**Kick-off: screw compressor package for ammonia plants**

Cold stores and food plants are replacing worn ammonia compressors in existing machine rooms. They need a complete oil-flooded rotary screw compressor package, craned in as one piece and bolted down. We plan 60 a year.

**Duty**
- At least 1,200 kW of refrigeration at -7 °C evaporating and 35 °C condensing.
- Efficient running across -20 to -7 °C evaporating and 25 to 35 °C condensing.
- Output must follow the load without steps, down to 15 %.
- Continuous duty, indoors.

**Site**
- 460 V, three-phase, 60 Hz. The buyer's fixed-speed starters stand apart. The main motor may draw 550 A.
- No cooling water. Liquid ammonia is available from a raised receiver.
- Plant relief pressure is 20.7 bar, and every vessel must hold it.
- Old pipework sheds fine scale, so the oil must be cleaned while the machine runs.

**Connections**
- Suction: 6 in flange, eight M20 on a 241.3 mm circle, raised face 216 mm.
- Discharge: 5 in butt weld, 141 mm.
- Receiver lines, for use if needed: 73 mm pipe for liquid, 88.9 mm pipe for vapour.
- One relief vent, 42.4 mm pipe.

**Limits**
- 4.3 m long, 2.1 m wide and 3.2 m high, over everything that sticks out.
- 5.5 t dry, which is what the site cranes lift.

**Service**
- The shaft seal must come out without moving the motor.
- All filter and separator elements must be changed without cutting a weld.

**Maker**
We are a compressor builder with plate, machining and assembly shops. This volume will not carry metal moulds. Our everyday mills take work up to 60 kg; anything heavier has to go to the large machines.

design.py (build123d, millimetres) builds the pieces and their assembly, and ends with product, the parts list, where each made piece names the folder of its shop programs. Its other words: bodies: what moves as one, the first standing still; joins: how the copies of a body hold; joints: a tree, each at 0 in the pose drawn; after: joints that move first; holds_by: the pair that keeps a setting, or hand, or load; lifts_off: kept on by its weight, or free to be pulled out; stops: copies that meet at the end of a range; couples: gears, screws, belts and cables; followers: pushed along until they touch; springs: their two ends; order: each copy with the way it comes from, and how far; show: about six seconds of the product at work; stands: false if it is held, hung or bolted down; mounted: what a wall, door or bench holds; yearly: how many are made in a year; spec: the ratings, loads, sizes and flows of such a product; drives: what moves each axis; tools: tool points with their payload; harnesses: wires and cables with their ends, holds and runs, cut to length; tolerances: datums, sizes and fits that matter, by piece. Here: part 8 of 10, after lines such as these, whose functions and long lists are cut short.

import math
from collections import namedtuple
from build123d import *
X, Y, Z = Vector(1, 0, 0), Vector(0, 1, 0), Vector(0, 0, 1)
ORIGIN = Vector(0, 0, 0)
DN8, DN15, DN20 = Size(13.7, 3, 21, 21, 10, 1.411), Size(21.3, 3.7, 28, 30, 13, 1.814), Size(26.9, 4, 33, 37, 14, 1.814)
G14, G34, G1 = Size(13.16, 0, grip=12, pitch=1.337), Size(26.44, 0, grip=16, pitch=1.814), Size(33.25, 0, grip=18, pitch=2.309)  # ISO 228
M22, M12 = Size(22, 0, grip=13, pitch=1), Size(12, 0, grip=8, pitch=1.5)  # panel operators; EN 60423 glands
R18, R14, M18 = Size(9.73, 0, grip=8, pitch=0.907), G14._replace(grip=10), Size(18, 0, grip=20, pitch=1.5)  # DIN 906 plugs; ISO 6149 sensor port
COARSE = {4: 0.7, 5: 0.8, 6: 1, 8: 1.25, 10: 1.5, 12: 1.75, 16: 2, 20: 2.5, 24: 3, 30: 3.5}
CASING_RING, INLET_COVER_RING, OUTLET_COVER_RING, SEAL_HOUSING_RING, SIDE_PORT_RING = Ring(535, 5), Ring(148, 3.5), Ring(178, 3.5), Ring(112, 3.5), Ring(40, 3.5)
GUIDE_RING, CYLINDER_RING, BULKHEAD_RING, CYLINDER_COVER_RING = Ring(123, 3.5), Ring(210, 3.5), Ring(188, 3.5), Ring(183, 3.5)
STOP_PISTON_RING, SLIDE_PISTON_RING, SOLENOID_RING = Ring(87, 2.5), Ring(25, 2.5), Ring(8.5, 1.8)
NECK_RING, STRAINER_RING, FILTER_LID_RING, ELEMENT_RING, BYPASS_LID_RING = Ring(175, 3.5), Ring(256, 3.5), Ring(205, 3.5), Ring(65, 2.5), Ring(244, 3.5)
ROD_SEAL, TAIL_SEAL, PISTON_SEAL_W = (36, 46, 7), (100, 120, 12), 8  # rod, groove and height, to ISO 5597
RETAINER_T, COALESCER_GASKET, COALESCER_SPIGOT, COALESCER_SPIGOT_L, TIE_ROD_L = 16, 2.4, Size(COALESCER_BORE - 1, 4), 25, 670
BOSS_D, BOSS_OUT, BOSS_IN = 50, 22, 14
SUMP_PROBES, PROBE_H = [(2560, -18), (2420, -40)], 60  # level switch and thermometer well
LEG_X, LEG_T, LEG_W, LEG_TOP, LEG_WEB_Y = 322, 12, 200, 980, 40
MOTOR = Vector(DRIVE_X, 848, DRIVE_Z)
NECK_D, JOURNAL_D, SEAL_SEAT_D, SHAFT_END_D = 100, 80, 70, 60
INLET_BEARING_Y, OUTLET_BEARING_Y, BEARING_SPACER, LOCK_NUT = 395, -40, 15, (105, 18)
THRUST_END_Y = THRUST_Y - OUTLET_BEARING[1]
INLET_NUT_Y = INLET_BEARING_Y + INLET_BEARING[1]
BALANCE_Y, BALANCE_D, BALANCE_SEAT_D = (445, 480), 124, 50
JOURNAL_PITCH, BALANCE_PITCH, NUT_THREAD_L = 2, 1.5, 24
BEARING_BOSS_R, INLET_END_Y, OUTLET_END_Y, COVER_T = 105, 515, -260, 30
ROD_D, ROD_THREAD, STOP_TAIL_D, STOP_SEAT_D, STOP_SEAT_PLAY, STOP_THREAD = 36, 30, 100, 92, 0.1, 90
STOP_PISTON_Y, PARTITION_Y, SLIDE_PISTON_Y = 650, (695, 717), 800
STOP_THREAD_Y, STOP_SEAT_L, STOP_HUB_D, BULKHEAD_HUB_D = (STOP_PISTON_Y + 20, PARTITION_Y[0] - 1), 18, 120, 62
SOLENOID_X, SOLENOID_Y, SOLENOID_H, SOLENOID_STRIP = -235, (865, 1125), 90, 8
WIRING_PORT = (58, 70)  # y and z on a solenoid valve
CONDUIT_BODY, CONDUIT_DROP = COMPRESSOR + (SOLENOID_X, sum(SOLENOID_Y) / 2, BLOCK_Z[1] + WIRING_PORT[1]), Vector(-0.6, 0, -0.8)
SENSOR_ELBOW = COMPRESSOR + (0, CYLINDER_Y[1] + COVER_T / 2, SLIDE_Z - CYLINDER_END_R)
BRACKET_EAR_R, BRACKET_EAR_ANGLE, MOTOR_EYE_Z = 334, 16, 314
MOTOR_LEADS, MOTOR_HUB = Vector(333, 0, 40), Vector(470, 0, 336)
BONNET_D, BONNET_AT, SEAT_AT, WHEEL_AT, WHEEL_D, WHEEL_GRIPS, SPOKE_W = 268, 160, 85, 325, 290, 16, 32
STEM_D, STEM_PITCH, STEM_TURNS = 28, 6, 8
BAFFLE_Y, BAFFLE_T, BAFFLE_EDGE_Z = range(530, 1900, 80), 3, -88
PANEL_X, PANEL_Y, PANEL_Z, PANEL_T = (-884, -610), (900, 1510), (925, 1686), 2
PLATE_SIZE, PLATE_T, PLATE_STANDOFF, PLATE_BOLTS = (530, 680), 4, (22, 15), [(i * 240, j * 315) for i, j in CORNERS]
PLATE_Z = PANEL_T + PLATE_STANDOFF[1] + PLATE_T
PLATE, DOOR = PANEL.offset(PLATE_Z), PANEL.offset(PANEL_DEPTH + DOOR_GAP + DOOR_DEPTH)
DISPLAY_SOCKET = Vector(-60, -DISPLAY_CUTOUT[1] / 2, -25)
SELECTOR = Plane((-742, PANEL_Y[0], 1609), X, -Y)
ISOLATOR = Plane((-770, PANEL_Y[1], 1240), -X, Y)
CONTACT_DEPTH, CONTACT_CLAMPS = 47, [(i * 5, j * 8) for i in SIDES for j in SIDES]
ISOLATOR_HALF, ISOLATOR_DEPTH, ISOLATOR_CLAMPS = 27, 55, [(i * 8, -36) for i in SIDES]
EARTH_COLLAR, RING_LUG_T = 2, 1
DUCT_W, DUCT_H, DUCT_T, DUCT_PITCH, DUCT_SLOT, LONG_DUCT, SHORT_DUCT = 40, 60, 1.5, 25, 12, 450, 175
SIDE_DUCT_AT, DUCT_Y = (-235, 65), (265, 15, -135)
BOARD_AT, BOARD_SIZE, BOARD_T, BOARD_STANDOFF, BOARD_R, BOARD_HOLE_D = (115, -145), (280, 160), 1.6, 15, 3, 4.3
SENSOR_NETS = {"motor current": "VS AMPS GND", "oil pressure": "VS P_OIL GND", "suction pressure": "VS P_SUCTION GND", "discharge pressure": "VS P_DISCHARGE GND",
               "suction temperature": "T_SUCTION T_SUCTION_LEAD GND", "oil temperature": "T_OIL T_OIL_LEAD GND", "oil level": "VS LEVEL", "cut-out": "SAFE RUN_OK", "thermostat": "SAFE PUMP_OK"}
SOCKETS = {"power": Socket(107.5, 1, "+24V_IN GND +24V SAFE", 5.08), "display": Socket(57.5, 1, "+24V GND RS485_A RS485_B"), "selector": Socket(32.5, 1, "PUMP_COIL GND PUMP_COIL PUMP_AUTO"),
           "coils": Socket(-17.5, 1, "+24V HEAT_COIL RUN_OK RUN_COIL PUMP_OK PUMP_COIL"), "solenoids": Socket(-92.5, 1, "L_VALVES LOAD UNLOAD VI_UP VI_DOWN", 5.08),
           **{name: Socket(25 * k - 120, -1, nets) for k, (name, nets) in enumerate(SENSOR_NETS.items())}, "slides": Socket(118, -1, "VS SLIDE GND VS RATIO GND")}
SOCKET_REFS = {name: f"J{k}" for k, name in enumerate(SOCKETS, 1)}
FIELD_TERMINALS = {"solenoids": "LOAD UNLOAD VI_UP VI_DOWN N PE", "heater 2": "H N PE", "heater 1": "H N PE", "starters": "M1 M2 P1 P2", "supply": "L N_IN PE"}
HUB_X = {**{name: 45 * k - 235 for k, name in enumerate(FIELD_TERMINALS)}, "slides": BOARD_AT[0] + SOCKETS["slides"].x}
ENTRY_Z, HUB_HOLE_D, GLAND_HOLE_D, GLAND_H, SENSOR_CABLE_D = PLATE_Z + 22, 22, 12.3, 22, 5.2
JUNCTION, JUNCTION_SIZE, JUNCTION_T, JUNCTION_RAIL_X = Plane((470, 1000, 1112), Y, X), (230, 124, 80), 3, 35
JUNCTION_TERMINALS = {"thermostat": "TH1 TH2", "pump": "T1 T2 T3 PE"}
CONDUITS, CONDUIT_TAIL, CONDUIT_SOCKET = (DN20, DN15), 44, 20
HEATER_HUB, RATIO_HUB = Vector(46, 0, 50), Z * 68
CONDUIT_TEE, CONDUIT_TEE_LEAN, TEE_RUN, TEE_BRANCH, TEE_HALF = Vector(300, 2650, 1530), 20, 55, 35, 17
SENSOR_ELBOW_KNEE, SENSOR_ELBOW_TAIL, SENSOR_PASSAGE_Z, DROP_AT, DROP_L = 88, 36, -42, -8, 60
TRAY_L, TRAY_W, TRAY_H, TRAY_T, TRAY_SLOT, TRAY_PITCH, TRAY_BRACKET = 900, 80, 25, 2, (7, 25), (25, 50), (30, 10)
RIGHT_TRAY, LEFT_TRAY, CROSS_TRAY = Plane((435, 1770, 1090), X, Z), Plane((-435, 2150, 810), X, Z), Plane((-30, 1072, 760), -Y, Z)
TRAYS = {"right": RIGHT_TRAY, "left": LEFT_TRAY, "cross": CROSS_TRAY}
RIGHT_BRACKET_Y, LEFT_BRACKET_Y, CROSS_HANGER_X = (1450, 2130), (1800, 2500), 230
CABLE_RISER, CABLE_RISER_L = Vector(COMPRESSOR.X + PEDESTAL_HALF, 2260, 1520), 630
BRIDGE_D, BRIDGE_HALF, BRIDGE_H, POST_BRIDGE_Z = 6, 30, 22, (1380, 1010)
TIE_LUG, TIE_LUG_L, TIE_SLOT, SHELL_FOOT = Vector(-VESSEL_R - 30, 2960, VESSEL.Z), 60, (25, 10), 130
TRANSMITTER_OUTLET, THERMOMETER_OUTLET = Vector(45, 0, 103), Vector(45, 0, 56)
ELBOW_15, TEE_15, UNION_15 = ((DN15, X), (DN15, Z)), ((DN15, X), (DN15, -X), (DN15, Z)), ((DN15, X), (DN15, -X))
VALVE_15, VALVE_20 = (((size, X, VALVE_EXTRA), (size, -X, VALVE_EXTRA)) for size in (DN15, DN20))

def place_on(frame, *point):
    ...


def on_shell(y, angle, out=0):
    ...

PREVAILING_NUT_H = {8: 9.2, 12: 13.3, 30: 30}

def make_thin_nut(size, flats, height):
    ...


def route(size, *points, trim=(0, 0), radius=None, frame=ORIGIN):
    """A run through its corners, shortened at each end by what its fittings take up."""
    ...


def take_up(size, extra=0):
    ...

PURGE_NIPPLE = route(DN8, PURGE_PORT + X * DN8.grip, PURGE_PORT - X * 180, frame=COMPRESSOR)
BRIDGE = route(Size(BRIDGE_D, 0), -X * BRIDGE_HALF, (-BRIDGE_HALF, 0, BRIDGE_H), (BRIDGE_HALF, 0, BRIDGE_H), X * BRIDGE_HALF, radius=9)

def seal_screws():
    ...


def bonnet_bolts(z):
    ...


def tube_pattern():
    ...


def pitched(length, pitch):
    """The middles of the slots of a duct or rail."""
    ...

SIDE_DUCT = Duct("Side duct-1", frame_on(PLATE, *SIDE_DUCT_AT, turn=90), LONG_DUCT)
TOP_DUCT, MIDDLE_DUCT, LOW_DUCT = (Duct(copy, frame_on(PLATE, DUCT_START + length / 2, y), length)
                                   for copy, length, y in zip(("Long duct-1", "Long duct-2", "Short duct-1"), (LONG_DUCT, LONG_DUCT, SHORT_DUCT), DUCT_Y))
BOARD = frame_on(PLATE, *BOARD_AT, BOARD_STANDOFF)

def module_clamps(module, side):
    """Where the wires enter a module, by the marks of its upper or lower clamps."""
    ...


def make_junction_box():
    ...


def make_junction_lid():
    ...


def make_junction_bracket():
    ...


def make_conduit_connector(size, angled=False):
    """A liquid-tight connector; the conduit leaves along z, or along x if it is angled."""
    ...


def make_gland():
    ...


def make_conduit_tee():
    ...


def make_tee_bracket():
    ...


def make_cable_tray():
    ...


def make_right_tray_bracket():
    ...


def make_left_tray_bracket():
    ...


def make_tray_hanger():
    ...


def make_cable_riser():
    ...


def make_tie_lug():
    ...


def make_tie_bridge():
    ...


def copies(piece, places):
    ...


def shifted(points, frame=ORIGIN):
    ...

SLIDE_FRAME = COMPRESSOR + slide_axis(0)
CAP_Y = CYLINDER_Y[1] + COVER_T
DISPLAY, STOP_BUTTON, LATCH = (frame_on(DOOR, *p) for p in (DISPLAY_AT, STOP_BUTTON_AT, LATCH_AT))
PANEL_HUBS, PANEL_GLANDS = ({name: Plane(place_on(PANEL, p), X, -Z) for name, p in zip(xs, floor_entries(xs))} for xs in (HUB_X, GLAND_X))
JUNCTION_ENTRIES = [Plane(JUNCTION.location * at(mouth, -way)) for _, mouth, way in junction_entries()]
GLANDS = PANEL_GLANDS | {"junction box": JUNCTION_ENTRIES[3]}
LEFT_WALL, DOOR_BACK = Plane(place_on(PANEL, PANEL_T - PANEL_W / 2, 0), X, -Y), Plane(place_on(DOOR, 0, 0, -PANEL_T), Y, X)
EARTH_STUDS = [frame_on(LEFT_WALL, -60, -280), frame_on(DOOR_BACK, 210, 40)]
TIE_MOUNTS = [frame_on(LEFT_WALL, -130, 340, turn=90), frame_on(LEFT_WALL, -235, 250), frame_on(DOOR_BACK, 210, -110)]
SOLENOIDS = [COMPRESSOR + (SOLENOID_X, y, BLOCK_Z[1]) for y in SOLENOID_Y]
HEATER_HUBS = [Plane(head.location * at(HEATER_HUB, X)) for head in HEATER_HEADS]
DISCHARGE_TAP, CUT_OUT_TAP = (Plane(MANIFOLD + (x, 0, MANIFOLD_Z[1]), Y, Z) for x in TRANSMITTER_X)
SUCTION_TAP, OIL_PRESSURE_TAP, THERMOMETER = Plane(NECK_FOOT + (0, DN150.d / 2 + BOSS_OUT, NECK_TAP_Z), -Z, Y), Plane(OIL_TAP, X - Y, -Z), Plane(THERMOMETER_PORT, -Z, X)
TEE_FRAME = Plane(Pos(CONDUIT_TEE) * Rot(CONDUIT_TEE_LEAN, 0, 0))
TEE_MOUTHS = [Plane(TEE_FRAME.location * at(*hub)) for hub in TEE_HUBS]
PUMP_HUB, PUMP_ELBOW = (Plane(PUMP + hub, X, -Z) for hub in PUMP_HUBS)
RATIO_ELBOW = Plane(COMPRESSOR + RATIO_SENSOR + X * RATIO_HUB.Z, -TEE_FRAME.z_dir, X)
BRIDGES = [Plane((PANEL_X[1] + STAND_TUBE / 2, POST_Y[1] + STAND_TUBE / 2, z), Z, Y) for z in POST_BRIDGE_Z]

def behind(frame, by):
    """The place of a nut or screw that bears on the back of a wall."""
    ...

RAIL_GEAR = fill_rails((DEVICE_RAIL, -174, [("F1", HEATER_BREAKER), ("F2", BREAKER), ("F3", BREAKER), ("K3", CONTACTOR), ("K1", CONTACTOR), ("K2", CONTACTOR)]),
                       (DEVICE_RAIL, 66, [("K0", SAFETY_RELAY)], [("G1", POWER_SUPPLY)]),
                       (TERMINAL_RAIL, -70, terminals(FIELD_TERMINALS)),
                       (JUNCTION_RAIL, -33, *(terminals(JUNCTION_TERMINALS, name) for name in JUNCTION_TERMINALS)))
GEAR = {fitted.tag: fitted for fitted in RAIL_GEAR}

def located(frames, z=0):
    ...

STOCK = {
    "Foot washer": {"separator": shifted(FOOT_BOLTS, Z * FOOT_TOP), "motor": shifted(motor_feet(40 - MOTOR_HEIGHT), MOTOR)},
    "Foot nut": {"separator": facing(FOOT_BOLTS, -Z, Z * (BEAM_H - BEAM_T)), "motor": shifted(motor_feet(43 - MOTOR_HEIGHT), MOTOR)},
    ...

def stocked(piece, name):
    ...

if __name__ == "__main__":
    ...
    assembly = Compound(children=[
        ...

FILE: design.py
        *stocked(make_conduit_connector(DN15), "Control connector"),  # Control connector
        *copies(make_thin_nut(DN15, 27, 4), [behind(hub, PANEL_T) for hub in PANEL_HUBS.values()]),  # Conduit nut
        *copies(make_gland(), located(GLANDS.values())),  # Gland
        *copies(make_thin_nut(M12, 15, 3), [behind(gland, PANEL_T) for gland in PANEL_GLANDS.values()]),  # Gland nut

        Pos(0, JUNCTION.origin.Y - LEG_T / 2, 0) * make_junction_bracket(),  # Junction bracket-1
        JUNCTION.location * make_junction_box(),  # Junction box-1
        JUNCTION.offset(JUNCTION_SIZE[2]).location * make_junction_lid(),  # Junction lid-1
        *copies(make_conduit_connector(DN20), located([PUMP_HUB, *JUNCTION_ENTRIES[::2]])),  # Power connector
        *copies(make_conduit_connector(DN15, angled=True), located([PUMP_ELBOW, RATIO_ELBOW])),  # Control elbow
        TEE_FRAME.location * make_conduit_tee(),  # Conduit tee-1
        Pos(0, CONDUIT_TEE.Y - TRAY_BRACKET[1] / 2, 0) * make_tee_bracket(),  # Tee bracket-1
        *copies(make_cable_tray(), located(TRAYS.values())),  # Cable tray
        *copies(make_right_tray_bracket(), shifted([Y * y for y in RIGHT_BRACKET_Y])),  # Right tray bracket
        *copies(make_left_tray_bracket(), shifted([Y * y for y in LEFT_BRACKET_Y])),  # Left tray bracket
        *copies(make_tray_hanger(), [Pos(0, CROSS_TRAY.origin.Y, 0) * Rot(0, 0, turn) * Pos(0, TRAY_W / 2, 0) for turn in (0, 180)]),  # Tray hanger
        Pos(CABLE_RISER) * make_cable_riser(),  # Cable riser-1
        Pos(0, TIE_LUG.Y - TRAY_BRACKET[1] / 2, 0) * make_tie_lug(),  # Tie lug-1
        *copies(make_tie_bridge(), [bridge.location * Pos(BRIDGE.start) for bridge in BRIDGES]),  # Tie bridge
    ])


# Materials, finishes and bought units

S235, S355, P355, C45, SHEET = "mild steel S235", "structural steel S355", "pressure vessel steel P355", "steel C45", "steel DC01"
IRON, BEARING_STEEL, AISI_304, NEOPRENE, RUBBER = "cast iron GJL-300", "bearing steel 100Cr6", "stainless steel 304", "rubber CR", "black rubber"
TEAL, DARK_TEAL, BOX_TEAL, GREY_TEAL = "#42757f paint", "#24454a paint", "#376569 paint", "#55686c paint"
BLACK, GREY, BARE = "#24262c paint", "#77797e paint", "#55565b paint"
STEEL, GROUND, ZINC, STAINLESS, BRIGHT = "steel", "ground steel", "zinc steel", "stainless steel", "polished stainless steel"
MAIN_MOTOR = "induction motor 336 kW, 3570 rpm, 460 V 490 A, frame 505USS, drip-proof"
PUMP_MOTOR = "induction motor 5.6 kW, 1750 rpm, 460 V 10 A, fan-cooled, foot and C-face"
OIL_PUMP = "internal gear pump 150 l/min, steel, with bell housing and relief"
JAW_COUPLING = "jaw coupling 38, 80 x 114, bore 35, 325 N m"
STOP_VALVE_UNIT = "angle stop valve 6 in, butt weld, 28 bar, with handwheel"
SHAFT_SEAL = "mechanical face seal 70, carbon on hard metal"
NU216, NU316 = "cylindrical roller bearing NU216, 80 x 140 x 26, 160 kN", "cylindrical roller bearing NU316, 80 x 170 x 39, 300 kN"
QJ316 = "four-point ball bearing QJ316, 80 x 170 x 39, 232 kN"
RATIO_TRANSDUCER = "spring-loaded displacement transducer G1/4, 7 stroke, pressure-tight, 24 V, 1 to 5 V"
DIRECTIONAL_VALVE = "directional valve NG6, 4/3 closed centre, 120 V 30 W, with wiring box"
DOOR_HINGE, DOOR_LOCK = "weld-on lift-off hinge 14 x 80", "quarter-turn cabinet latch with key-locking wing knob"
EMERGENCY_STOP = "emergency stop button 22 mm, 40 mm head, latching, 2 NC, 24 V 3 A"
PUMP_SELECTOR = "selector switch 22 mm, hand-off-auto, maintained, 2 NO, 24 V 3 A"
MAIN_SWITCH = "padlockable rotary main switch, 2-pole, 22 mm fixing, 120 V 25 A"
STEEL_BOX = "steel junction box {} x {} x {} with threaded hubs and sealed lid, IP65".format(*JUNCTION_SIZE)
LIGHT_GREY, CASE = "light grey plastic", "PA6-GF30 V0"


def made(material=S235, finish=TEAL, threads=None):
    return {"material": material, "finish": finish, **({"threads": threads} if threads else {})}


def bought(name, grams, finish=TEAL, threads=None, material="mild steel"):
    return {"bought": name, "grams": grams, **made(material, finish, threads)}


def standard(name, finish=TEAL):
    return {"bought": name, "finish": finish}


def o_ring(seal):
    return {**standard(f"ORING {seal.bore}x{seal.cord}", RUBBER), "material": NEOPRENE}


def rod_seal(sizes, grams):
    return bought("rod seal, U-cup {} x {} x {}".format(*sizes), grams, RUBBER, material=NEOPRENE)


def with_folders(pieces):
    return {name: entry if "bought" in entry else {"folder": name.lower().replace(" ", "_"), **entry} for name, entry in pieces.items()}


def thread(male, d, pitch, a, b):
    return {"male": male, "d": d, "pitch": pitch, "from": list(a), "to": list(b)}


def tapped(d, pitch, mouths, depth):
    return [thread(False, d, pitch, mouth, mouth + depth) for mouth in mouths]


def metal_lock_nut(d, grams):
    return bought(f"all-metal lock nut M{d}, class 10, ISO 7042", grams, ZINC, tapped(d, COARSE[d], [ORIGIN], Z * PREVAILING_NUT_H[d]))


def stub(size):
    return [thread(True, size.d, size.pitch, ORIGIN, Z * -size.grip)]

def sockets(*ends):
    return [thread(False, size.d, size.pitch, way * (size.reach + sum(extra)), way * (take_up(size, *extra) - 3)) for size, way, *extra in ends]


def pipe_threads(line):
    size, p = line.size, [point - line.start for point in line.points]
    return [thread(True, size.d, size.pitch, end, end + (inward - end).normalized() * (size.grip + 3)) for end, inward in ((p[0], p[1]), (p[-1], p[-2]))]


def hub_thread(mouth, way, size=DN15):
    return tapped(size.d, size.pitch, [mouth], way * (size.grip + 2))


def wiring_duct(length):
    return bought(f"slotted wiring duct {DUCT_W} x {DUCT_H}, {length} long", round(0.25 * length), "grey plastic", material="PVC")


def duct_cover(length):
    return bought(f"snap-on duct cover {DUCT_W}, {length} long", round(0.11 * length), "grey plastic", material="PVC")


def din_rail(length):
    return bought(f"slotted DIN rail 35 x 7.5, {length} long", round(0.33 * length), ZINC)


def nipple(line, finish=GREY):
    size, length = line.size, (line.points[-1] - line.start).length
    grams = round(0.0247 * size.wall * (size.d - size.wall) * length)
    return bought(f"pipe nipple {size.d} x {length:.0f}, NPT", grams, finish, pipe_threads(line))


def stock_nipple(length, finish=GREY):
    return nipple(route(DN15, ORIGIN, Z * length), finish)


ROTOR_THREADS = [thread(True, JOURNAL_D, 2, Y * y, Y * (y + 24 * way)) for y, way in ((THRUST_END_Y, -1), (INLET_NUT_Y, 1))]
BALANCE_THREAD = thread(True, BALANCE_SEAT_D, 1.5, Y * BALANCE_Y[1], Y * (BALANCE_Y[1] + 18))
TEE = bought("malleable tee 1/2 NPT", 150, GREY, sockets(*TEE_15))
BALL_VALVE = bought("ball valve 1/2 NPT, steel", 420, GREY_TEAL, sockets(*VALVE_15))
CONNECTOR = bought("cutting-ring connector 12 x G1/4", 70, ZINC, stub(G14))
CONDUIT_CONNECTOR = bought("liquid-tight conduit connector 1/2 NPT", 70, ZINC, stub(DN15))
PAN_SCREW = standard("ISO7045 M4x8", ZINC)
TUBE_ELBOW = bought("adjustable cutting-ring elbow 12 x G1/4", 110, ZINC, stub(G14))


# Joins and steps of assembly

def every(name, count):
    return some(name, *range(1, count + 1))


def some(name, *numbers):
    return [f"{name}-{k}" for k in numbers]


def used(name, *uses):
    """The copies of a standard part that serve these uses."""
    served = [use for use, places in STOCK[name].items() for _ in places]
    return [f"{name}-{k}" for k, use in enumerate(served, 1) if use in uses]


def listed(names):
    return [names] if isinstance(names, str) else names


def joined(how, first, second):
    """Joins copies pair by pair, or each of them to one other."""
    first, second = listed(first), listed(second)
    return [[a, second[k * len(second) // len(first)], how] for k, a in enumerate(first)]


def chain(how, *names):
    return [[a, b, how] for a, b in zip(names, names[1:])]


def put(names, *moves, **words):
    """A step; its moves lead from the place outward."""
    way = {"from": list(moves[0].normalized()), "travel": round(moves[0].length)} if len(moves) == 1 else {"path": [list(m) for m in moves]} if moves else {}
    return {"put": listed(names), **way, **words}


def put_sideways(names, move, sides):
    """Copies that come in from their own sides before the last move; the sides repeat."""
    return [put(names[k::len(sides)], move, side) for k, side in enumerate(sides)]


def group(name, steps):
    return {"group": name, "steps": steps}


def unit(name, steps, *moves):
    """What is built aside and goes in as one."""
    return [group(name, steps), put("@" + name, *moves)]


def sealed(cover, side, move):
    """A cover that takes its O-ring from one side first."""
    return unit(cover.lower(), [put(cover + "-1"), put(cover + " O-ring-1", side * 30)], move)


def rail_unit(name, rail, *moves):
    gear = [fitted.copy for fitted in RAIL_GEAR if abs(rail.to_local_coords(fitted.frame.origin).Y) < 1]
    return unit(name.lower(), [put(name + "-1"), *(put(copy, rail.x_dir * LONG_DUCT) for copy in gear)], *moves)


COOLER_TUBES, COOLER_BAFFLES = every("Cooler tube", len(tube_pattern())), every("Cooler baffle", len(BAFFLE_Y))
MIDDLE_TUBE = COOLER_TUBES[len(COOLER_TUBES) // 2]
TRAY_BRACKETS = [copy for name in ("Right tray bracket", "Left tray bracket", "Tray hanger") for copy in every(name, 2)]


# Wiring

# Machine tool wire, in the colours of NFPA 79; yellow stays live with the isolator off
LIVE, NEUTRAL, EARTH = MAINS = [f"AWG14 {colour} 600 V" for colour in ("black", "white", "green-yellow")]
CONTROL, CONTROL_NEUTRAL, CONTROL_EARTH, FOREIGN = (f"AWG16 {colour} 600 V" for colour in ("red", "white", "green-yellow", "yellow"))
PLUS, MINUS = (f"AWG18 {colour} 600 V" for colour in ("blue", "blue-white"))
PHASES = [f"AWG12 {colour} 600 V" for colour in ("brown", "orange", "yellow", "green-yellow")]
SENSOR_CORES = {"1": "brown", "4": "black", "3": "blue"}  # pins and colours to IEC 60947-5-2
CONDUIT_D, SENSOR_BUNDLE_D, LOOM_HEIGHT = 22, 16.5, 13


def wire_end(copy, by, point, out, **words):
    return {"on": copy, "by": by, "at": list(point), "out": list(out), **words}


def ferrules(copy, mouths, out):
    """Wires in the clamps of one unit, whose mouths are given by mark."""
    return wire_end(copy, "ferrule", sum(mouths.values(), ORIGIN) / len(mouths), out, pins={mark: list(mouth) for mark, mouth in mouths.items()})


def clamps(tag, side):
    """The upper or lower clamps of a device, or of a group of terminals."""
    gear = [fitted for fitted in RAIL_GEAR if fitted.tag == tag]
    mouths = {mark: place_on(fitted.frame, p) for fitted in gear for mark, p in module_clamps(fitted.module, side).items()}
    return ferrules(gear[len(gear) // 2].copy, mouths, gear[0].frame.y_dir * side)


def contacts(copy, frame, marks):
    return ferrules(copy, {mark: place_on(frame, *p, -CONTACT_DEPTH) for mark, p in zip(marks.split(), CONTACT_CLAMPS)}, -frame.z_dir)


def isolator_clamps(side, marks):
    return ferrules("Isolator-1", {mark: place_on(ISOLATOR, x, side * ISOLATOR_HALF, z) for mark, (x, z) in zip(marks.split(), ISOLATOR_CLAMPS)}, Z * side)


def earth_lug(k, out):
    stud = EARTH_STUDS[k - 1]
    return wire_end(f"Earth stud-{k}", "ring M6", stud.offset(EARTH_COLLAR).origin, out, row=list(stud.z_dir))


def plugs(*sockets):
    return {SOCKET_REFS[name]: {"board": "Controller board-1", "ref": SOCKET_REFS[name], "keyed": "coding pegs", "fitted_in_place": True} for name in sockets}


def leads(copy, hub, size=DN15):
    """A unit's own leads, at the floor of its hub."""
    return wire_end(copy, "lead", hub.offset(-size.grip - 3).origin, hub.z_dir)


def sensor(copy, tap, outlet=TRANSMITTER_OUTLET):
    return wire_end(copy, "lead", place_on(tap, outlet), tap.x_dir)


def probe_plug(copy, place):
    socket = Plane(on_shell(*place, BOSS_OUT + PROBE_H))
    return wire_end(copy, "M12 4", socket.origin, socket.z_dir, exit=list(-Y), keyed="marker sleeves, and the lengths of their cables")


def from_plant(mouth, length=CONDUIT_TAIL):
    return {"by": "open", "at": list(mouth.offset(length).origin), "out": list(-mouth.z_dir)}


def hold(point, along, **by):
    return {"at": list(point), "along": list(along), **by}


def conduit_grip(copy, root, length=CONDUIT_TAIL):
    return hold(root.offset(length - CONDUIT_SOCKET / 2).origin, root.z_dir, by=copy)


def knee_of(elbow):
    return Plane(elbow.offset(CONDUIT_TAIL).origin, z_dir=elbow.x_dir)


def panel_hub(name):
    return conduit_grip(used("Control connector", "panel")[list(PANEL_HUBS).index(name)], PANEL_HUBS[name])


def gland(name):
    return hold(GLANDS[name].offset(GLAND_H / 2).origin, GLANDS[name].z_dir, by=f"Gland-{list(GLANDS).index(name) + 1}")


def tray_ties(name, lane, d, *places):
    """Ties round a bundle and the bridge between two slots."""
    tray, copy = TRAYS[name], f"Cable tray-{list(TRAYS).index(name) + 1}"
    return {f"{name} {k}": hold(place_on(tray, lane * TRAY_PITCH[0] / 2, y, TRAY_T + d / 2), tray.y_dir, tie=copy) for k, y in enumerate(places, 1)}


def bridge_tie(k, d):
    return hold(BRIDGES[k - 1].offset(BRIDGE_H + (BRIDGE_D + d) / 2).origin, Z, tie=f"Tie bridge-{k}")


def run(*via, **words):
    """Ends and holds by name, each with the free length to the next and the points by which the fitter leads it."""
    return {"via": [stop if isinstance(stop, (str, int)) else list(stop) for stop in via], **words}


def dressed(*via, **words):
    return run(*via, dressed=True, **words)


def conduit(*via, bore=16, **words):
    return run(*via, cover=f"grey conduit {bore}", **words)


def in_duct(duct, *holds):
    return {"via": list(holds), "in": duct.copy}


def on_plate(x, y, z=DUCT_H / 2):
    return place_on(PLATE, x, y, z)


def on_door(x, y, z=LOOM_HEIGHT):
    return place_on(DOOR_BACK, x, y, z)


def to_terminals(start, name):
    """From a hub in the panel's floor to its terminals."""
    x, y, z = PLATE.to_local_coords(Vector(*clamps(name, -1)["at"]))
    return dressed(start, on_plate(HUB_X[name], -PLATE_SIZE[1] / 2, ENTRY_Z - PLATE_Z), on_plate(x, y - 35, z), "panel")


def duct_branches(duct, corner, targets, goes_on=False):
    """The holds and runs of a duct that starts at the side duct: each target's wires leave it by the nearest slot."""
    slots, holds, runs = {}, {}, []
    for name, point in targets.items():
        x, y, _ = duct.frame.to_local_coords(Vector(*point))
        slots.setdefault(min(pitched(duct.length, DUCT_PITCH), key=lambda slot: abs(slot - x)), []).append((name, math.copysign(0.75 * DUCT_W, y)))
    for x, served in sorted(slots.items()):
        middle, forks = place_on(duct.frame, x, 0, DUCT_H / 2), goes_on or x < max(slots)
        if forks:
            holds["slot " + served[0][0]] = hold(middle, duct.frame.x_dir)
        runs += [dressed(list(holds)[-1], *([] if forks else [middle]), place_on(duct.frame, x, y, DUCT_H / 2), name) for name, y in served]
    return holds, [in_duct(duct, corner, *holds), *runs]


def field_wires(terminals, end, marks, sizes, amps):
    return [[mark, f"{terminals}.{mark}", f"{end}.{k}", size, 0 if mark == "PE" else amps] for k, (mark, size) in enumerate(zip(marks.split(), sizes), 1)]


def socket_wires(socket, size, amps, *pins):
    return [[net, f"{SOCKET_REFS[socket]}.{k}", pin, size, amps] for k, (net, pin) in enumerate(zip(SOCKETS[socket].nets.split(), pins), 1)]


def sensor_cable(name, end):
    """Its screen is earthed in the gland."""
    nets = SENSOR_NETS[name].split()
    cores = [[net, str(k), pin, colour, 0.125 if "SAFE" in nets else 0.02] for k, (net, pin, colour) in enumerate(zip(nets, end.get("pins", SENSOR_CORES), SENSOR_CORES.values()), 1)]
    return {"kind": f"{len(nets)}x0.34 screened cable", "d": SENSOR_CABLE_D, "from": SOCKET_REFS[name], "to": name, "cores": cores}


def harness(name, ends, holds, runs, **lines):
    return {"name": name.capitalize(), "after": "Isolator-1", "ends": ends, "holds": holds, "runs": runs, **lines}


PANEL_WIRES = [
    # Supply, isolator, breakers and earth; two wires in one clamp share a twin ferrule, and the rail joins the earth terminals
    ["L", "supply.L", "Q0 top.1", LIVE, 11], ["N_IN", "supply.N_IN", "Q0 top.3", NEUTRAL, 11],
    ["L1", "Q0 foot.2", "F1 top.1", LIVE, 11], ["L1", "F1 top.1", "F2 top.1", LIVE, 2.5], ["L1", "F2 top.1", "F3 top.1", LIVE, 2],
    ["N", "Q0 foot.4", "heater 1.N", NEUTRAL, 11], ["N", "heater 1.N", "heater 2.N", NEUTRAL, 6.7], ["N", "heater 2.N", "solenoids.N", NEUTRAL, 2.5], ["N", "solenoids.N", "G1 foot.N", NEUTRAL, 2],
    ["PE", "supply.PE", "box.1", EARTH], ["PE", "heater 2.PE", "door.1", EARTH], ["PE", "heater 1.PE", "G1 foot.PE", EARTH],
    # Heaters, solenoids, and the contacts that call the starters
    ["L_HEAT", "F1 foot.2", "K3 top.1", LIVE, 8.4], ["H", "K3 foot.2", "heater 1.H", LIVE, 8.4], ["H", "heater 1.H", "heater 2.H", LIVE, 4.2],
    *socket_wires("solenoids", CONTROL, 0.5, "F2 foot.2", "solenoids.LOAD", "solenoids.UNLOAD", "solenoids.VI_UP", "solenoids.VI_DOWN"),
    ["M1", "starters.M1", "K1 top.1", FOREIGN, 2], ["M2", "starters.M2", "K1 foot.2", FOREIGN, 2], ["P1", "starters.P1", "K2 top.1", FOREIGN, 2], ["P2", "starters.P2", "K2 foot.2", FOREIGN, 2],
    # 24 V, the safety relay with both channels of the stop button, the coils and the selector
    ["L_CONTROL", "F3 foot.2", "G1 foot.L", CONTROL, 2], ["+24V_IN", "G1 top.P2", "J1.1", PLUS, 1.5], ["GND", "G1 top.M2", "J1.2", MINUS, 1.5],
    ["+24V_IN", "G1 top.P1", "K0 top.A1", PLUS, 0.1], ["GND", "G1 top.M1", "K0 foot.A2", MINUS, 0.1], ["+24V", "J1.3", "K0 top.13", PLUS, 0.25], ["SAFE", "K0 foot.14", "J1.4", PLUS, 0.25],
    *([f"S{mark}", f"K0 {edge}.S{mark}", f"stop.{mark}", PLUS, 0.05] for edge, marks in (("top", (11, 12)), ("foot", (21, 22))) for mark in marks),
    *socket_wires("coils", PLUS, 0.125, "K3 top.A1", "K3 foot.A2", "K1 top.A1", "K1 foot.A2", "K2 top.A1", "K2 foot.A2"),
    *socket_wires("selector", PLUS, 0.125, "selector.13", "selector.14", "selector.23", "selector.24"),
]
DISPLAY_CABLE = {"kind": "4x0.34 screened cable, twisted pairs", "d": 5.7, "from": SOCKET_REFS["display"], "to": "display",
                 "cores": [["+24V", "1", "1", "brown", 0.5], ["GND", "2", "2", "white", 0.5], ["RS485_A", "3", "3", "green", 0.05], ["RS485_B", "4", "4", "yellow", 0.05]]}


def panel_harness():
    devices = [tag for tag in GEAR if tag and tag not in FIELD_TERMINALS | JUNCTION_TERMINALS]
    upper, lower = ({f"{tag} {edge}": clamps(tag, side) for tag in devices} for edge, side in (("top", 1), ("foot", -1)))
    strip, sockets = {name: clamps(name, 1) for name in FIELD_TERMINALS}, [name for name, socket in SOCKETS.items() if socket.side > 0]
    ends = {**upper, **lower, **strip, **plugs(*sockets), "Q0 top": isolator_clamps(1, "1 3"), "Q0 foot": isolator_clamps(-1, "2 4"), "box": earth_lug(1, Z), "door": earth_lug(2, -Z),
            "stop": contacts("Stop contacts-1", STOP_BUTTON, "11 12 21 22"), "selector": contacts("Selector switch-1", SELECTOR, "13 14 23 24"),
            "display": wire_end("Display-1", "pluggable 3.81 4", place_on(DISPLAY, DISPLAY_SOCKET), -Z, row=list(DISPLAY.x_dir))}
    x, (top, middle, low) = SIDE_DUCT_AT[0], DUCT_Y
    stations = {"low corner": low, "slot Q0 foot": low + 1.5 * DUCT_PITCH, "middle corner": middle, "slot Q0 top": middle + 1.5 * DUCT_PITCH, "top corner": top}
    holds = {name: hold(on_plate(x, y), Z) for name, y in stations.items()}
    holds |= {f"tie {k}": hold(mount.offset(LOOM_HEIGHT).origin, mount.y_dir, tie=f"Tie mount-{k}") for k, mount in enumerate(TIE_MOUNTS, 1)}
    runs = [in_duct(SIDE_DUCT, *stations),
            dressed("low corner", on_plate(x, -180), on_plate(-298, -235, 39), "box"),
            dressed("slot Q0 foot", on_plate(-280, stations["slot Q0 foot"]), on_plate(-280, -140, 80), on_plate(-269, -140, 139), "Q0 foot"),
            dressed("slot Q0 top", on_plate(-280, stations["slot Q0 top"]), on_plate(-269, 30, 139), "Q0 top"),
            dressed("slot G1 top", on_plate(260, top), on_plate(260, top, 85), on_plate(210, top, 111), on_plate(210, 303, 111), "selector"),
            dressed("top corner", on_plate(x, 340), on_plate(-290, 340, 50), "tie 1", on_plate(-290, 340, 214), "tie 2", cover="spiral"),
            run("tie 2", 640, on_plate(-285, -170, 214), on_plate(-250, -215, 240), on_plate(-210, -170, 265), "tie 3", cover="spiral"),  # the loop at the hinge
            dressed("tie 3", on_door(210, -40, 45), "door"),
            dressed("tie 3", on_door(210, -40), on_door(60, -40, 23), "display"),
            dressed("tie 3", on_door(210, -75), on_door(80, -75), on_door(60, -105, 85), on_door(0, -105, 85), "stop")]
    headers = {SOCKET_REFS[name]: place_on(BOARD, SOCKETS[name].x, BOARD_SIZE[1] / 2) for name in sockets}
    upper, lower, strip = ({name: end["at"] for name, end in row.items()} for row in (upper, lower, strip))
    for slots, branches in (duct_branches(TOP_DUCT, "top corner", upper, True), duct_branches(MIDDLE_DUCT, "middle corner", lower | headers), duct_branches(LOW_DUCT, "low corner", strip)):
        holds, runs = holds | slots, runs + branches
    return harness("panel", ends, holds, runs, wires=PANEL_WIRES, cables=[DISPLAY_CABLE])


def incoming_harness(name, sizes, amps):
    ends = {"plant": from_plant(PANEL_HUBS[name]), "panel": clamps(name, -1)}
    return harness(name, ends, {}, [to_terminals("plant", name)], wires=field_wires("panel", "plant", FIELD_TERMINALS[name], sizes, amps))


def heater_harness(k, ties, *via):
    name, hub = f"heater {k}", HEATER_HUBS[k - 1]
    ends = {"heater": leads(f"Sump heater-{k}", hub), "panel": clamps(name, -1)}
    holds = {"head": conduit_grip(used("Control connector", "heaters")[k - 1], hub), "hub": panel_hub(name), **ties}
    runs = [dressed("heater", "head"), conduit("head", *via, "hub"), to_terminals("hub", name)]
    return harness(name, ends, holds, runs, wires=field_wires("panel", "heater", FIELD_TERMINALS[name], MAINS, 4.2))


def solenoid_harness():
    fork, sizes = CONDUIT_BODY + Y * DROP_AT, (CONTROL, CONTROL, CONTROL_NEUTRAL, CONTROL_EARTH)
    valves = {name: wire_end(f"Solenoid valve-{k + 1}", "ferrule", SOLENOIDS[k] + way * SOLENOID_STRIP + Z * WIRING_PORT[1], way, row=list(X), pitch=4)
              for k, (name, way) in enumerate((("ratio", Y), ("capacity", -Y)))}
    holds = {"fork": hold(fork, Y), "body": conduit_grip("Conduit body-1", Plane(fork, z_dir=CONDUIT_DROP), DROP_L),
             "shell": hold(TIE_LUG - X * CONDUIT_D / 2, Z, tie="Tie lug-1"), **tray_ties("left", -1, CONDUIT_D, 425, 25, -375), "hub": panel_hub("solenoids")}
    runs = [*(dressed(name, "fork") for name in (*valves, "body")),
            conduit("body", 530, (-410, 3020, 1520), "shell", 630, (-435, 2940, 980), (-450, 2780, 840), "left 1"),
            conduit("left 1", "left 2", "left 3", dressed=True),
            conduit("left 3", 530, (-470, 1620, 810), (-600, 1480, 750), "hub"),
            to_terminals("hub", "solenoids")]
    wires = field_wires("panel", "capacity", "LOAD UNLOAD N PE", sizes, 0.25) + field_wires("panel", "ratio", "VI_UP VI_DOWN N PE", sizes, 0.25)
    return harness("solenoids", {**valves, "panel": clamps("solenoids", -1)}, holds, runs, wires=wires)


def slide_harness():
    head, passage, knee, ref = SLIDE_FRAME + Y * (CAP_Y + 35), Z * SENSOR_PASSAGE_Z, SENSOR_ELBOW - Z * SENSOR_ELBOW_KNEE, SOCKET_REFS["slides"]
    ends = {"slide": wire_end("Slide sensor-1", "ferrule", head - Z * 22, -Z, row=list(X), pitch=2.5), "ratio": leads("Ratio sensor-1", RATIO_ELBOW), **plugs("slides")}
    tee = {name: conduit_grip(copy, mouth) for name, copy, mouth in zip(("rear", "front", "branch"), used("Control connector", "tee"), TEE_MOUTHS)}
    holds = {"slide elbow": conduit_grip("Sensor conduit elbow-1", Plane(knee, z_dir=-Y), SENSOR_ELBOW_TAIL), "ratio elbow": conduit_grip("Control elbow-2", knee_of(RATIO_ELBOW)),
             **tee, "tee": hold(CONDUIT_TEE, TEE_FRAME.y_dir), **tray_ties("right", -1, CONDUIT_D, 375, -25, -425), **tray_ties("cross", 1, CONDUIT_D, 375, -125, -425), "hub": panel_hub("slides")}
    runs = [dressed("slide", head + passage, SLIDE_FRAME + passage + Y * (CAP_Y - COVER_T / 2), knee, "slide elbow"),
            conduit("slide elbow", 592, (-30, 3020, 1690), (270, 2850, 1600), "rear"),
            dressed("ratio", knee_of(RATIO_ELBOW).origin, "ratio elbow"),
            conduit("ratio elbow", 328, "branch"),
            *(dressed(name, "tee") for name in tee),
            conduit("front", 655, (340, 2430, 1420), (415, 2330, 1170), "right 1"),
            conduit("right 1", "right 2", "right 3", dressed=True),
            conduit("right 3", 620, (425, 1180, 1080), (470, 1080, 950), (480, 1060, 800), "cross 1"),
            conduit("cross 1", "cross 2", "cross 3", dressed=True),
            conduit("cross 3", 310, (-600, 1020, 765), "hub"),
            dressed("hub", ref)]
    cores = [(f"{end}.{pin}", f"AWG22 {colour}") for end in ("slide", "ratio") for pin, colour in enumerate(SENSOR_CORES.values(), 1)]
    return harness("slides", ends, holds, runs, wires=[[net, f"{ref}.{k}", *core, 0.04] for k, (net, core) in enumerate(zip(SOCKETS["slides"].nets.split(), cores), 1)])


def sensor_harness():
    ends = {"suction pressure": sensor("Suction transmitter-1", SUCTION_TAP), "suction temperature": sensor("Suction thermometer-1", THERMOMETER, THERMOMETER_OUTLET),
            "discharge pressure": sensor("Pressure transmitter-1", DISCHARGE_TAP), "cut-out": sensor("Pressure switch-1", CUT_OUT_TAP), "thermostat": clamps("thermostat", -1),
            "oil level": probe_plug("Level switch-1", SUMP_PROBES[0]), "oil temperature": probe_plug("Oil thermometer-1", SUMP_PROBES[1])}
    riser = {f"riser {k}": hold(CABLE_RISER + (TRAY_BRACKET[1] + SENSOR_CABLE_D, 0, z), Z, tie="Cable riser-1") for k, z in enumerate((600, 320, 40), 1)}
    right, cross = tray_ties("right", 1, SENSOR_BUNDLE_D, 425, 225, -75, -375), tray_ties("cross", -1, SENSOR_BUNDLE_D, 425, 175, -175, -375)
    runs = [run("suction pressure", 570, (0, 2425, 2392), (170, 2330, 2345), (285, 2265, 2230), "riser 1"),
            run("suction temperature", 525, (185, 2320, 2420), (285, 2265, 2250), "riser 1"),
            dressed(*riser),
            run("riser 3", 610, (330, 2245, 1430), (440, 2140, 1160), "right 2", cover="ties"),
            run("oil level", 368, "right 1"),
            run("oil temperature", 350, (420, 2310, 980), "right 1"),
            dressed(*right, cover="ties"),
            run("discharge pressure", 440, (530, 1430, 1290), (460, 1490, 1150), "right 4"),
            run("cut-out", 480, (570, 1440, 1290), (470, 1505, 1150), "right 4"),
            run("right 4", 575, (450, 1260, 1080), (490, 1150, 900), (480, 1095, 790), "cross 1", cover="ties"),
            dressed("thermostat", "junction box gland"),
            run("junction box gland", 470, (510, 1200, 1050), (515, 1160, 900), (495, 1105, 790), "cross 1"),
            dressed(*cross, cover="ties"),
            *(run("cross 4", 355, GLANDS[name].origin + (40, 0, -135), name + " gland") for name in ends),
            *(dressed(name + " gland", SOCKET_REFS[name]) for name in ends)]
    glands = {name + " gland": gland(name) for name in (*ends, "junction box")}
    return harness("sensors", ends | plugs(*ends), riser | right | cross | glands, runs, cables=[sensor_cable(*item) for item in ends.items()])


def single_cable(name, end, ties, *runs):
    return harness(name, {name: end, **plugs(name)}, {"gland": gland(name), **ties}, [*runs, dressed("gland", SOCKET_REFS[name])], cables=[sensor_cable(name, end)])


def pump_harness(name, terminals, motor, holds, runs, sizes, amps):
    box = clamps(terminals, 1)
    rise = dressed("box hub", (*holds["box hub"]["at"][:2], box["at"][2]), "box")
    return harness(name, {"motor": motor, "box": box}, holds, [*runs, rise], wires=field_wires("box", "motor", JUNCTION_TERMINALS[terminals], sizes, amps))


def pump_power_harness():
    holds = {"motor hub": conduit_grip("Power connector-1", PUMP_HUB), "box hub": conduit_grip("Power connector-2", JUNCTION_ENTRIES[0])}
    runs = [dressed("motor", "motor hub"),
            conduit("motor hub", (203, 365, 325), (230, 370, 260), (295, 380, 228), (360, 388, 250), (405, 400, 325), (432, 440, 455), (436, 540, 695), (440, 610, 775),
                    (445, 700, 830), (485, 870, 880), (498, 912, 935), "box hub", bore=21, dressed=True)]
    return pump_harness("pump power", "pump", leads("Pump motor-1", PUMP_HUB, DN20), holds, runs, PHASES, 10)


def pump_thermostat_harness():
    knee = knee_of(PUMP_ELBOW)
    holds = {"motor hub": conduit_grip("Control elbow-1", knee), "box hub": conduit_grip(*used("Control connector", "junction box"), JUNCTION_ENTRIES[1])}
    runs = [dressed("motor", knee.origin, "motor hub"),
            conduit("motor hub", (345, 435, 393), (420, 490, 392), (462, 515, 460), (470, 600, 680), (482, 730, 785), (498, 905, 835), (498, 958, 905), "box hub", dressed=True)]
    return pump_harness("pump thermostat", "thermostat", leads("Pump motor-1", PUMP_ELBOW), holds, runs, (PLUS, PLUS), 0.125)


def pump_feed_harness():
    ends = {"starter": from_plant(JUNCTION_ENTRIES[2]), "box": clamps("pump", -1)}
    return harness("pump feed", ends, {}, [dressed("starter", "box")], wires=field_wires("box", "starter", JUNCTION_TERMINALS["pump"], PHASES, 10))


def motor_harness():
    ends = {"motor": wire_end("Motor frame-1", "lead", MOTOR + MOTOR_LEADS, X), "starter": from_plant(Plane(MOTOR + MOTOR_HUB), 0)}
    wires = [*([f"T{k}", f"starter.{k}", f"motor.{k}", "150 mm2 black silicone", 283] for k in range(1, 7)), ["PE", "starter.7", "motor.7", "70 mm2 green-yellow silicone"]]
    return harness("motor leads", ends, {}, [run("motor", 390, MOTOR + (440, 0, 90), "starter", cover="ties")], wires=wires)


HARNESSES = [
    panel_harness(), incoming_harness("supply", MAINS, 11), incoming_harness("starters", [FOREIGN] * 4, 2),
    heater_harness(1, {}, 520, (-420, 1305, 890), (-560, 1335, 740)),
    heater_harness(2, tray_ties("left", 1, CONDUIT_D, -425), 542, (-290, 2080, 845), (-400, 1930, 860), "left 1", 555, (-440, 1570, 805), (-580, 1420, 745)),
    solenoid_harness(), slide_harness(), sensor_harness(),
    single_cable("oil pressure", sensor("Pressure transmitter-2", OIL_PRESSURE_TAP), {f"post {k}": bridge_tie(k, SENSOR_CABLE_D) for k in (1, 2)},
                 run("oil pressure", 275, (-555, 1500, 1480), "post 1"), dressed("post 1", "post 2"), run("post 2", 465, (-585, 1390, 865), (-620, 1230, 820), "gland")),
    single_cable("motor current", from_plant(GLANDS["motor current"]), {}, dressed("motor current", "gland")),
    pump_power_harness(), pump_thermostat_harness(), pump_feed_harness(), motor_harness(),
]


product = {
    "name": "Rotary screw refrigeration compressor package",
    "yearly": 60,
    "pieces": with_folders({
        # Skid and separator
        "Skid beam": made(S355, BARE),
        "Foot plate": made(),
        "Foot bolt": standard("ISO4017 M20x60"),
        "Foot washer": standard("ISO7089 M20"),
        "Foot nut": standard("ISO4032 M20"),
        "Leg web": made(),
        "Leg flange": made(),
        "Leg gusset": made(),
        "Cooler bracket": made(),
        "Cooler shelf": made(),
        "Cooler hanger": made(),
        "Separator shell": made(P355),
        "Front head": made(P355),
        "Rear head": made(P355),
        "Manway ring": made(P355),
        "Manway gasket": made(NEOPRENE, RUBBER),
        "Manway cover": made(P355),
        "Manway lug": made(S355),
        "Manway grip": made(),
        "Manway yoke": made("cast steel"),
        "Manway stud": standard("ROD M24x160", ZINC),
        "Heavy washer": standard("ISO7089 M24"),
        "Manway nut": standard("ISO4032 M24"),
        "Separator bulkhead": made(P355, STEEL),
        "Coalescer": bought("coalescing element 210 x 150 x 620, glass fibre, 1 micron", 5500, "white", material="glass fibre"),
        "Coalescer spigot": made(finish=STEEL),
        "Coalescer gasket": made(NEOPRENE, RUBBER),
        "Coalescer retainer": made(S355, STEEL),
        "Coalescer rod": standard(f"ROD M12x{TIE_ROD_L}", ZINC),
        "Sump boss": made(S355),
        "Drain boss": made(S355),
        "Sump heater": bought("screw-plug oil heater G1, 120 V 500 W, with thermostat and cut-out", 1600, GREY, stub(G1) + hub_thread(HEATER_HUB, -X)),
        "Sight glass": bought("fused sight glass G1, 35 bar", 170, ZINC, stub(G1)),
        "Level switch": bought("oil level switch G1, 24 V 0.5 A, M12 socket", 600, ZINC, stub(G1)),
        "Oil thermometer": bought("Pt100 sensor in a well G1, M12 socket", 600, ZINC, stub(G1)),
        "Gas inlet pipe": made(P355),
        "Gas inlet flange": made(P355),
        "Port gasket": made(NEOPRENE, RUBBER),
        "Port bolt": standard("ISO4017 M20x55"),
        "Weld elbow": bought("butt-weld elbow 6 in, short radius", 6800),
        "Motor platform": made(),
        "Platform skirt": made(),
        "Lifting saddle": made(),
        "Rear saddle": made(),
        "Motor pad": made(),
        "Jack lug": made(),
        "Jack screw": standard("ISO4017 M16x80"),
        "Pedestal plate": made(),
        "Lifting plate": made(),
        "Pedestal top": made(),
        # Compressor
        "Rotor casing": made(IRON),
        "Inlet casing": made(IRON),
        "Outlet casing": made(IRON),
        "Casing O-ring": o_ring(CASING_RING),
        "Casing dowel": standard("ISO2338 16x50", STEEL),
        "Casing screw": standard("ISO4762 M16x60"),
        "Eye bolt": bought("eye bolt DIN580 M20, 1200 kg", 419, TEAL, [thread(True, 20, 2.5, ORIGIN, Z * -30)]),
        "Compressor foot bolt": standard("ISO4017 M24x65"),
        "Male rotor": made(C45, GROUND, [*ROTOR_THREADS, BALANCE_THREAD]),
        "Female rotor": made(C45, GROUND, ROTOR_THREADS),
        "Inlet bearing outer": bought(NU216, 651, GROUND, material=BEARING_STEEL),
        "Inlet bearing inner": bought(NU216, 899, GROUND, material=BEARING_STEEL),
        "Outlet bearing outer": bought(NU316, 1650, GROUND, material=BEARING_STEEL),
        "Outlet bearing inner": bought(NU316, 2300, GROUND, material=BEARING_STEEL),
        "Thrust bearing outer": bought(QJ316, 1950, GROUND, material=BEARING_STEEL),
        "Thrust bearing inner": bought(QJ316, 2650, GROUND, material=BEARING_STEEL),
        "Inner spacer": made(C45, GROUND),
        "Outer spacer": made(C45, GROUND),
        "Rotor lock nut": bought("precision lock nut M80 x 2, 105 x 18, radial screws", 483, "blackened steel", [thread(False, JOURNAL_D, 2, ORIGIN, Z * LOCK_NUT[1])]),
        "Thrust sleeve": made(S355, STEEL),
        "Preload spring": bought("disc spring for bearing preload 169 x 129 x 5, 8.5 free, 6 fitted, 27 kN", 370, "blackened steel", material="spring steel"),
        "Balance sleeve": made(IRON, STEEL),
        "Bearing sleeve": made(IRON, STEEL),
        "Balance key": bought("parallel key DIN6885 A 14 x 9 x 25", 22, STEEL),
        "Balance piston": made(IRON, STEEL),
        "Balance piston nut": bought("precision lock nut M50 x 1.5, 70 x 14, radial screws", 190, "blackened steel", [thread(False, BALANCE_SEAT_D, 1.5, ORIGIN, Z * 14)]),
        "Inlet cover": made(IRON),
        "Cover screw": standard("ISO4762 M12x50"),
        "Inlet cover O-ring": o_ring(INLET_COVER_RING),
        "Short bolt": standard("ISO4017 M12x25"),
        "Inlet cover plug": standard("ISO4026 M20x20", "blackened steel"),
        "Gallery plug": bought("taper socket plug DIN 906 R1/4", 9, TEAL, stub(R14)),
        "Outlet cover": made(IRON),
        "Outlet cover O-ring": bought("O-ring 295 x 3.5, laid in an oval groove", 12, RUBBER, material=NEOPRENE),
        "Seal housing": made(IRON),
        "Seal housing O-ring": o_ring(SEAL_HOUSING_RING),
        "Seal housing screw": standard("ISO4762 M10x30"),
        "Shaft seal seat": bought(SHAFT_SEAL, 330, GROUND),
        "Shaft seal head": bought(SHAFT_SEAL, 700, STAINLESS, [thread(False, 6, COARSE[6], screw.position, (screw * Pos(0, 0, -10)).position) for screw in seal_screws()]),
        "Seal set screw": standard("ISO4026 M6x10", STEEL),
        "Side port flange": made(S355, GREY),
        "Side port O-ring": o_ring(SIDE_PORT_RING),
        "Side port screw": standard("ISO4762 M12x35"),
        "Purge nipple": nipple(PURGE_NIPPLE, TEAL),
        "Purge valve": bought("purge valve 1/4 NPT with handwheel, steel", 550, DARK_TEAL, sockets((DN8, -Z))),
        "Slide valve": made(IRON, STEEL),
        "Slide stop": made(IRON, STEEL, [thread(True, STOP_THREAD, JOURNAL_PITCH, *(Y * y for y in STOP_THREAD_Y))]),
        "Guide block": made(C45, STEEL),
        "Guide block screw": standard("ISO4762 M6x25", STEEL),
        "Ratio sensor": bought(RATIO_TRANSDUCER, 240, STAINLESS, stub(G14) + hub_thread(RATIO_HUB, -Z)),
        "Ratio sensor plunger": bought(RATIO_TRANSDUCER, 9, GROUND),
        "Slide rod": made(C45, GROUND),
        "Sensor magnet": bought("position magnet, ring 17.4 x 13.5 x 8", 3, "black plastic", material="ferrite"),
        "Rod nut": metal_lock_nut(ROD_THREAD, 240),
        "Unloader spring": made("spring steel", "blackened steel"),
        "Guide sleeve": made(IRON),
        "Guide sleeve O-ring": o_ring(GUIDE_RING),
        "Guide sleeve seal": rod_seal(TAIL_SEAL, 42),

        "Stop piston": made(IRON, STEEL, [thread(False, STOP_THREAD, JOURNAL_PITCH, *(Z * (y - STOP_PISTON_Y) for y in STOP_THREAD_Y))]),
        "Stop piston O-ring": o_ring(STOP_PISTON_RING),
        "Stop piston screw": standard("ISO4026 M6x12", STEEL),
        "Stop piston seal": bought("piston seal 195 x 183 x 8, PTFE ring on an O-ring", 45, RUBBER, material=NEOPRENE),
        "Slide piston": made(IRON, STEEL),
        "Slide piston O-ring": o_ring(SLIDE_PISTON_RING),
        "Slide piston seal": bought("piston seal 190 x 178 x 8, PTFE ring on an O-ring", 45, RUBBER, material=NEOPRENE),
        "Cylinder bulkhead": made(IRON, STEEL),
        "Bulkhead O-ring": o_ring(BULKHEAD_RING),
        "Rod seal": rod_seal(ROD_SEAL, 5),
        "Bulkhead circlip": bought("bore circlip DIN 472 195 x 4, groove 200 x 4.15", 225, "blackened steel", material="spring steel"),
        "Unloader cylinder": made(IRON),
        "Cylinder O-ring": o_ring(CYLINDER_RING),
        "Cylinder screw": standard("ISO4762 M12x60"),
        "Cylinder long screw": standard("ISO4762 M12x90"),
        "Cylinder cover": made(IRON),
        "Cylinder cover O-ring": o_ring(CYLINDER_COVER_RING),
        "Slide sensor": bought("in-cylinder position sensor, 200 stroke, 24 V, 1 to 5 V", 550, STAINLESS, stub(M18)),
        "Indicator cap": made("aluminium A356"),
        "Indicator cap screw": standard("ISO4762 M6x20"),
        "Sensor conduit elbow": bought("conduit union elbow 1/2 NPT", 380, DARK_TEAL, stub(DN15)),
        # Suction strainer
        "Neck flange": made(P355),
        "Neck O-ring": o_ring(NECK_RING),
        "Neck screw": standard("ISO4762 M16x35"),
        "Strainer neck": made(P355),
        "Gauge boss": made(S355),
        "Strainer body": made(P355, GREY_TEAL),
        "Suction flange": made(P355, GREY_TEAL),
        "Strainer ring": made(P355, GREY_TEAL),
        "Strainer stub": made(S355, GREY_TEAL),
        "Screw plug": bought("screw plug G1/4, zinc-plated", 25, ZINC, stub(G14)),
        "Strainer basket": made(AISI_304, STAINLESS),
        "Strainer gauze": bought("woven wire mesh sleeve 236 x 248, 60 mesh", 150, STAINLESS, material=AISI_304),
        "Check plate": made(AISI_304, STAINLESS),
        "Check stem": made(AISI_304, STAINLESS),
        "Check spring": made(AISI_304, STAINLESS),
        "Check guide": made(S355, STEEL),
        "Strainer O-ring": o_ring(STRAINER_RING),
        "Bleed valve": bought("angle needle valve G1/4 x tube 12, steel, with seal cap", 330, BARE, stub(G14)),
        "Suction thermometer": bought("Pt100 thermometer G1/4, stem 6 x 78, with angled plug", 180, BLACK, stub(G14)),
        "Strainer cover": made(P355, GREY_TEAL),
        # Main motor and coupling
        "Motor frame": bought(MAIN_MOTOR, 290000, DARK_TEAL, tapped(20, 2.5, [Z * MOTOR_EYE_Z], Z * -34), "cast iron"),
        "Motor bracket": bought(MAIN_MOTOR, 45000, DARK_TEAL, material="cast iron"),
        "Motor end cap": bought(MAIN_MOTOR, 500, DARK_TEAL, material="cast iron"),
        "Motor stator": bought(MAIN_MOTOR, 430000, "black paint", material="electrical steel and copper"),
        "Motor terminal box": bought(MAIN_MOTOR, 10000, BOX_TEAL),
        "Motor box extension": bought(MAIN_MOTOR, 7000, GREY),
        "Motor box cover": bought(MAIN_MOTOR, 8000, BOX_TEAL),
        "Motor rotor": bought(MAIN_MOTOR, 265000, "blackened steel"),
        "Motor shim": made(AISI_304, STAINLESS),
        "Motor stud": standard("ROD M20x130", ZINC),
        "Drive key": bought("parallel key DIN6885 A 18 x 11 x 80", 118, STEEL),
        "Coupling hub": made(C45, "blackened steel"),
        "Hub set screw": standard("ISO4026 M8x12", "blackened steel"),
        "Disc pack": bought("coupling disc pack 166, six bushes, 1800 N m", 750, STAINLESS),
        "Coupling spacer": made(C45, "blackened steel"),
        "Coupling bolt": bought("coupling bolt M12 x 45, class 10.9, with ground shank 12 h6", 55, ZINC, [thread(True, 12, COARSE[12], Z * -25, Z * -45)]),
        "Hex nut": metal_lock_nut(12, 16),
        "Coupling guard": made(SHEET),
        "Guard left side": made(SHEET),
        "Guard right side": made(SHEET),
        "Guard nut": bought("hexagon weld nut DIN 929 M6", 3, TEAL, tapped(6, COARSE[6], [ORIGIN], Z * 5)),
        "Hex screw": standard("ISO4017 M6x12"),
        "Guard bolt": standard("ISO4017 M8x16"),
        # Discharge line
        "Gas outlet nozzle": made(P355),
        "Discharge spool": made(P355),
        "Check valve": bought("angle check valve 6 in, butt weld, 28 bar", 52000),
        "Stop valve body": bought(STOP_VALVE_UNIT, 36000, TEAL, tapped(16, 2, bonnet_bolts(BONNET_AT), Z * -21)),
        "Bonnet bolt": standard("ISO4017 M16x40"),
        "Stop valve bonnet": bought(STOP_VALVE_UNIT, 14000, TEAL, [thread(False, STEM_D, STEM_PITCH, Z * BONNET_AT, Z * (BONNET_AT + 60))]),
        "Stop valve stem": bought(STOP_VALVE_UNIT, 4500, STAINLESS, [thread(True, STEM_D, STEM_PITCH, Z * (BONNET_AT - 60), Z * (BONNET_AT + 60)), thread(True, 16, 2, Z * (WHEEL_AT + 12), Z * (WHEEL_AT + 33))]),
        "Handwheel": bought(STOP_VALVE_UNIT, 6000, BOX_TEAL, material="cast iron"),
        "Handwheel washer": standard("ISO7089 M16"),
        "Handwheel nut": standard("ISO4032 M16", ZINC),
        "Discharge reducer": bought("butt-weld reducer 6 x 5 in", 3900),
        "Discharge riser": made(P355),
        # Oil cooler
        "Cooler shell": made(P355),
        "Cooler band": made(),
        "Tubesheet": made(P355),
        "Cooler baffle": made(finish=STEEL),
        "Cooler tube": made(P355, STEEL),
        "Cooler front head": made(P355),
        "Cooler rear head": made(P355),
        "Liquid nozzle": made(P355),
        "Liquid reducer": bought("butt-weld reducer 4 x 2 1/2 in", 1500),
        "Liquid stub": made(P355),
        "Vapour nozzle": made(P355),
        "Cooler oil nozzle": made(P355),
        "Reducing elbow": bought("forged reducing elbow 3 x 2 in, weld ends", 4500),
        # Relief valves and vent
        "Relief boss": made(S355),
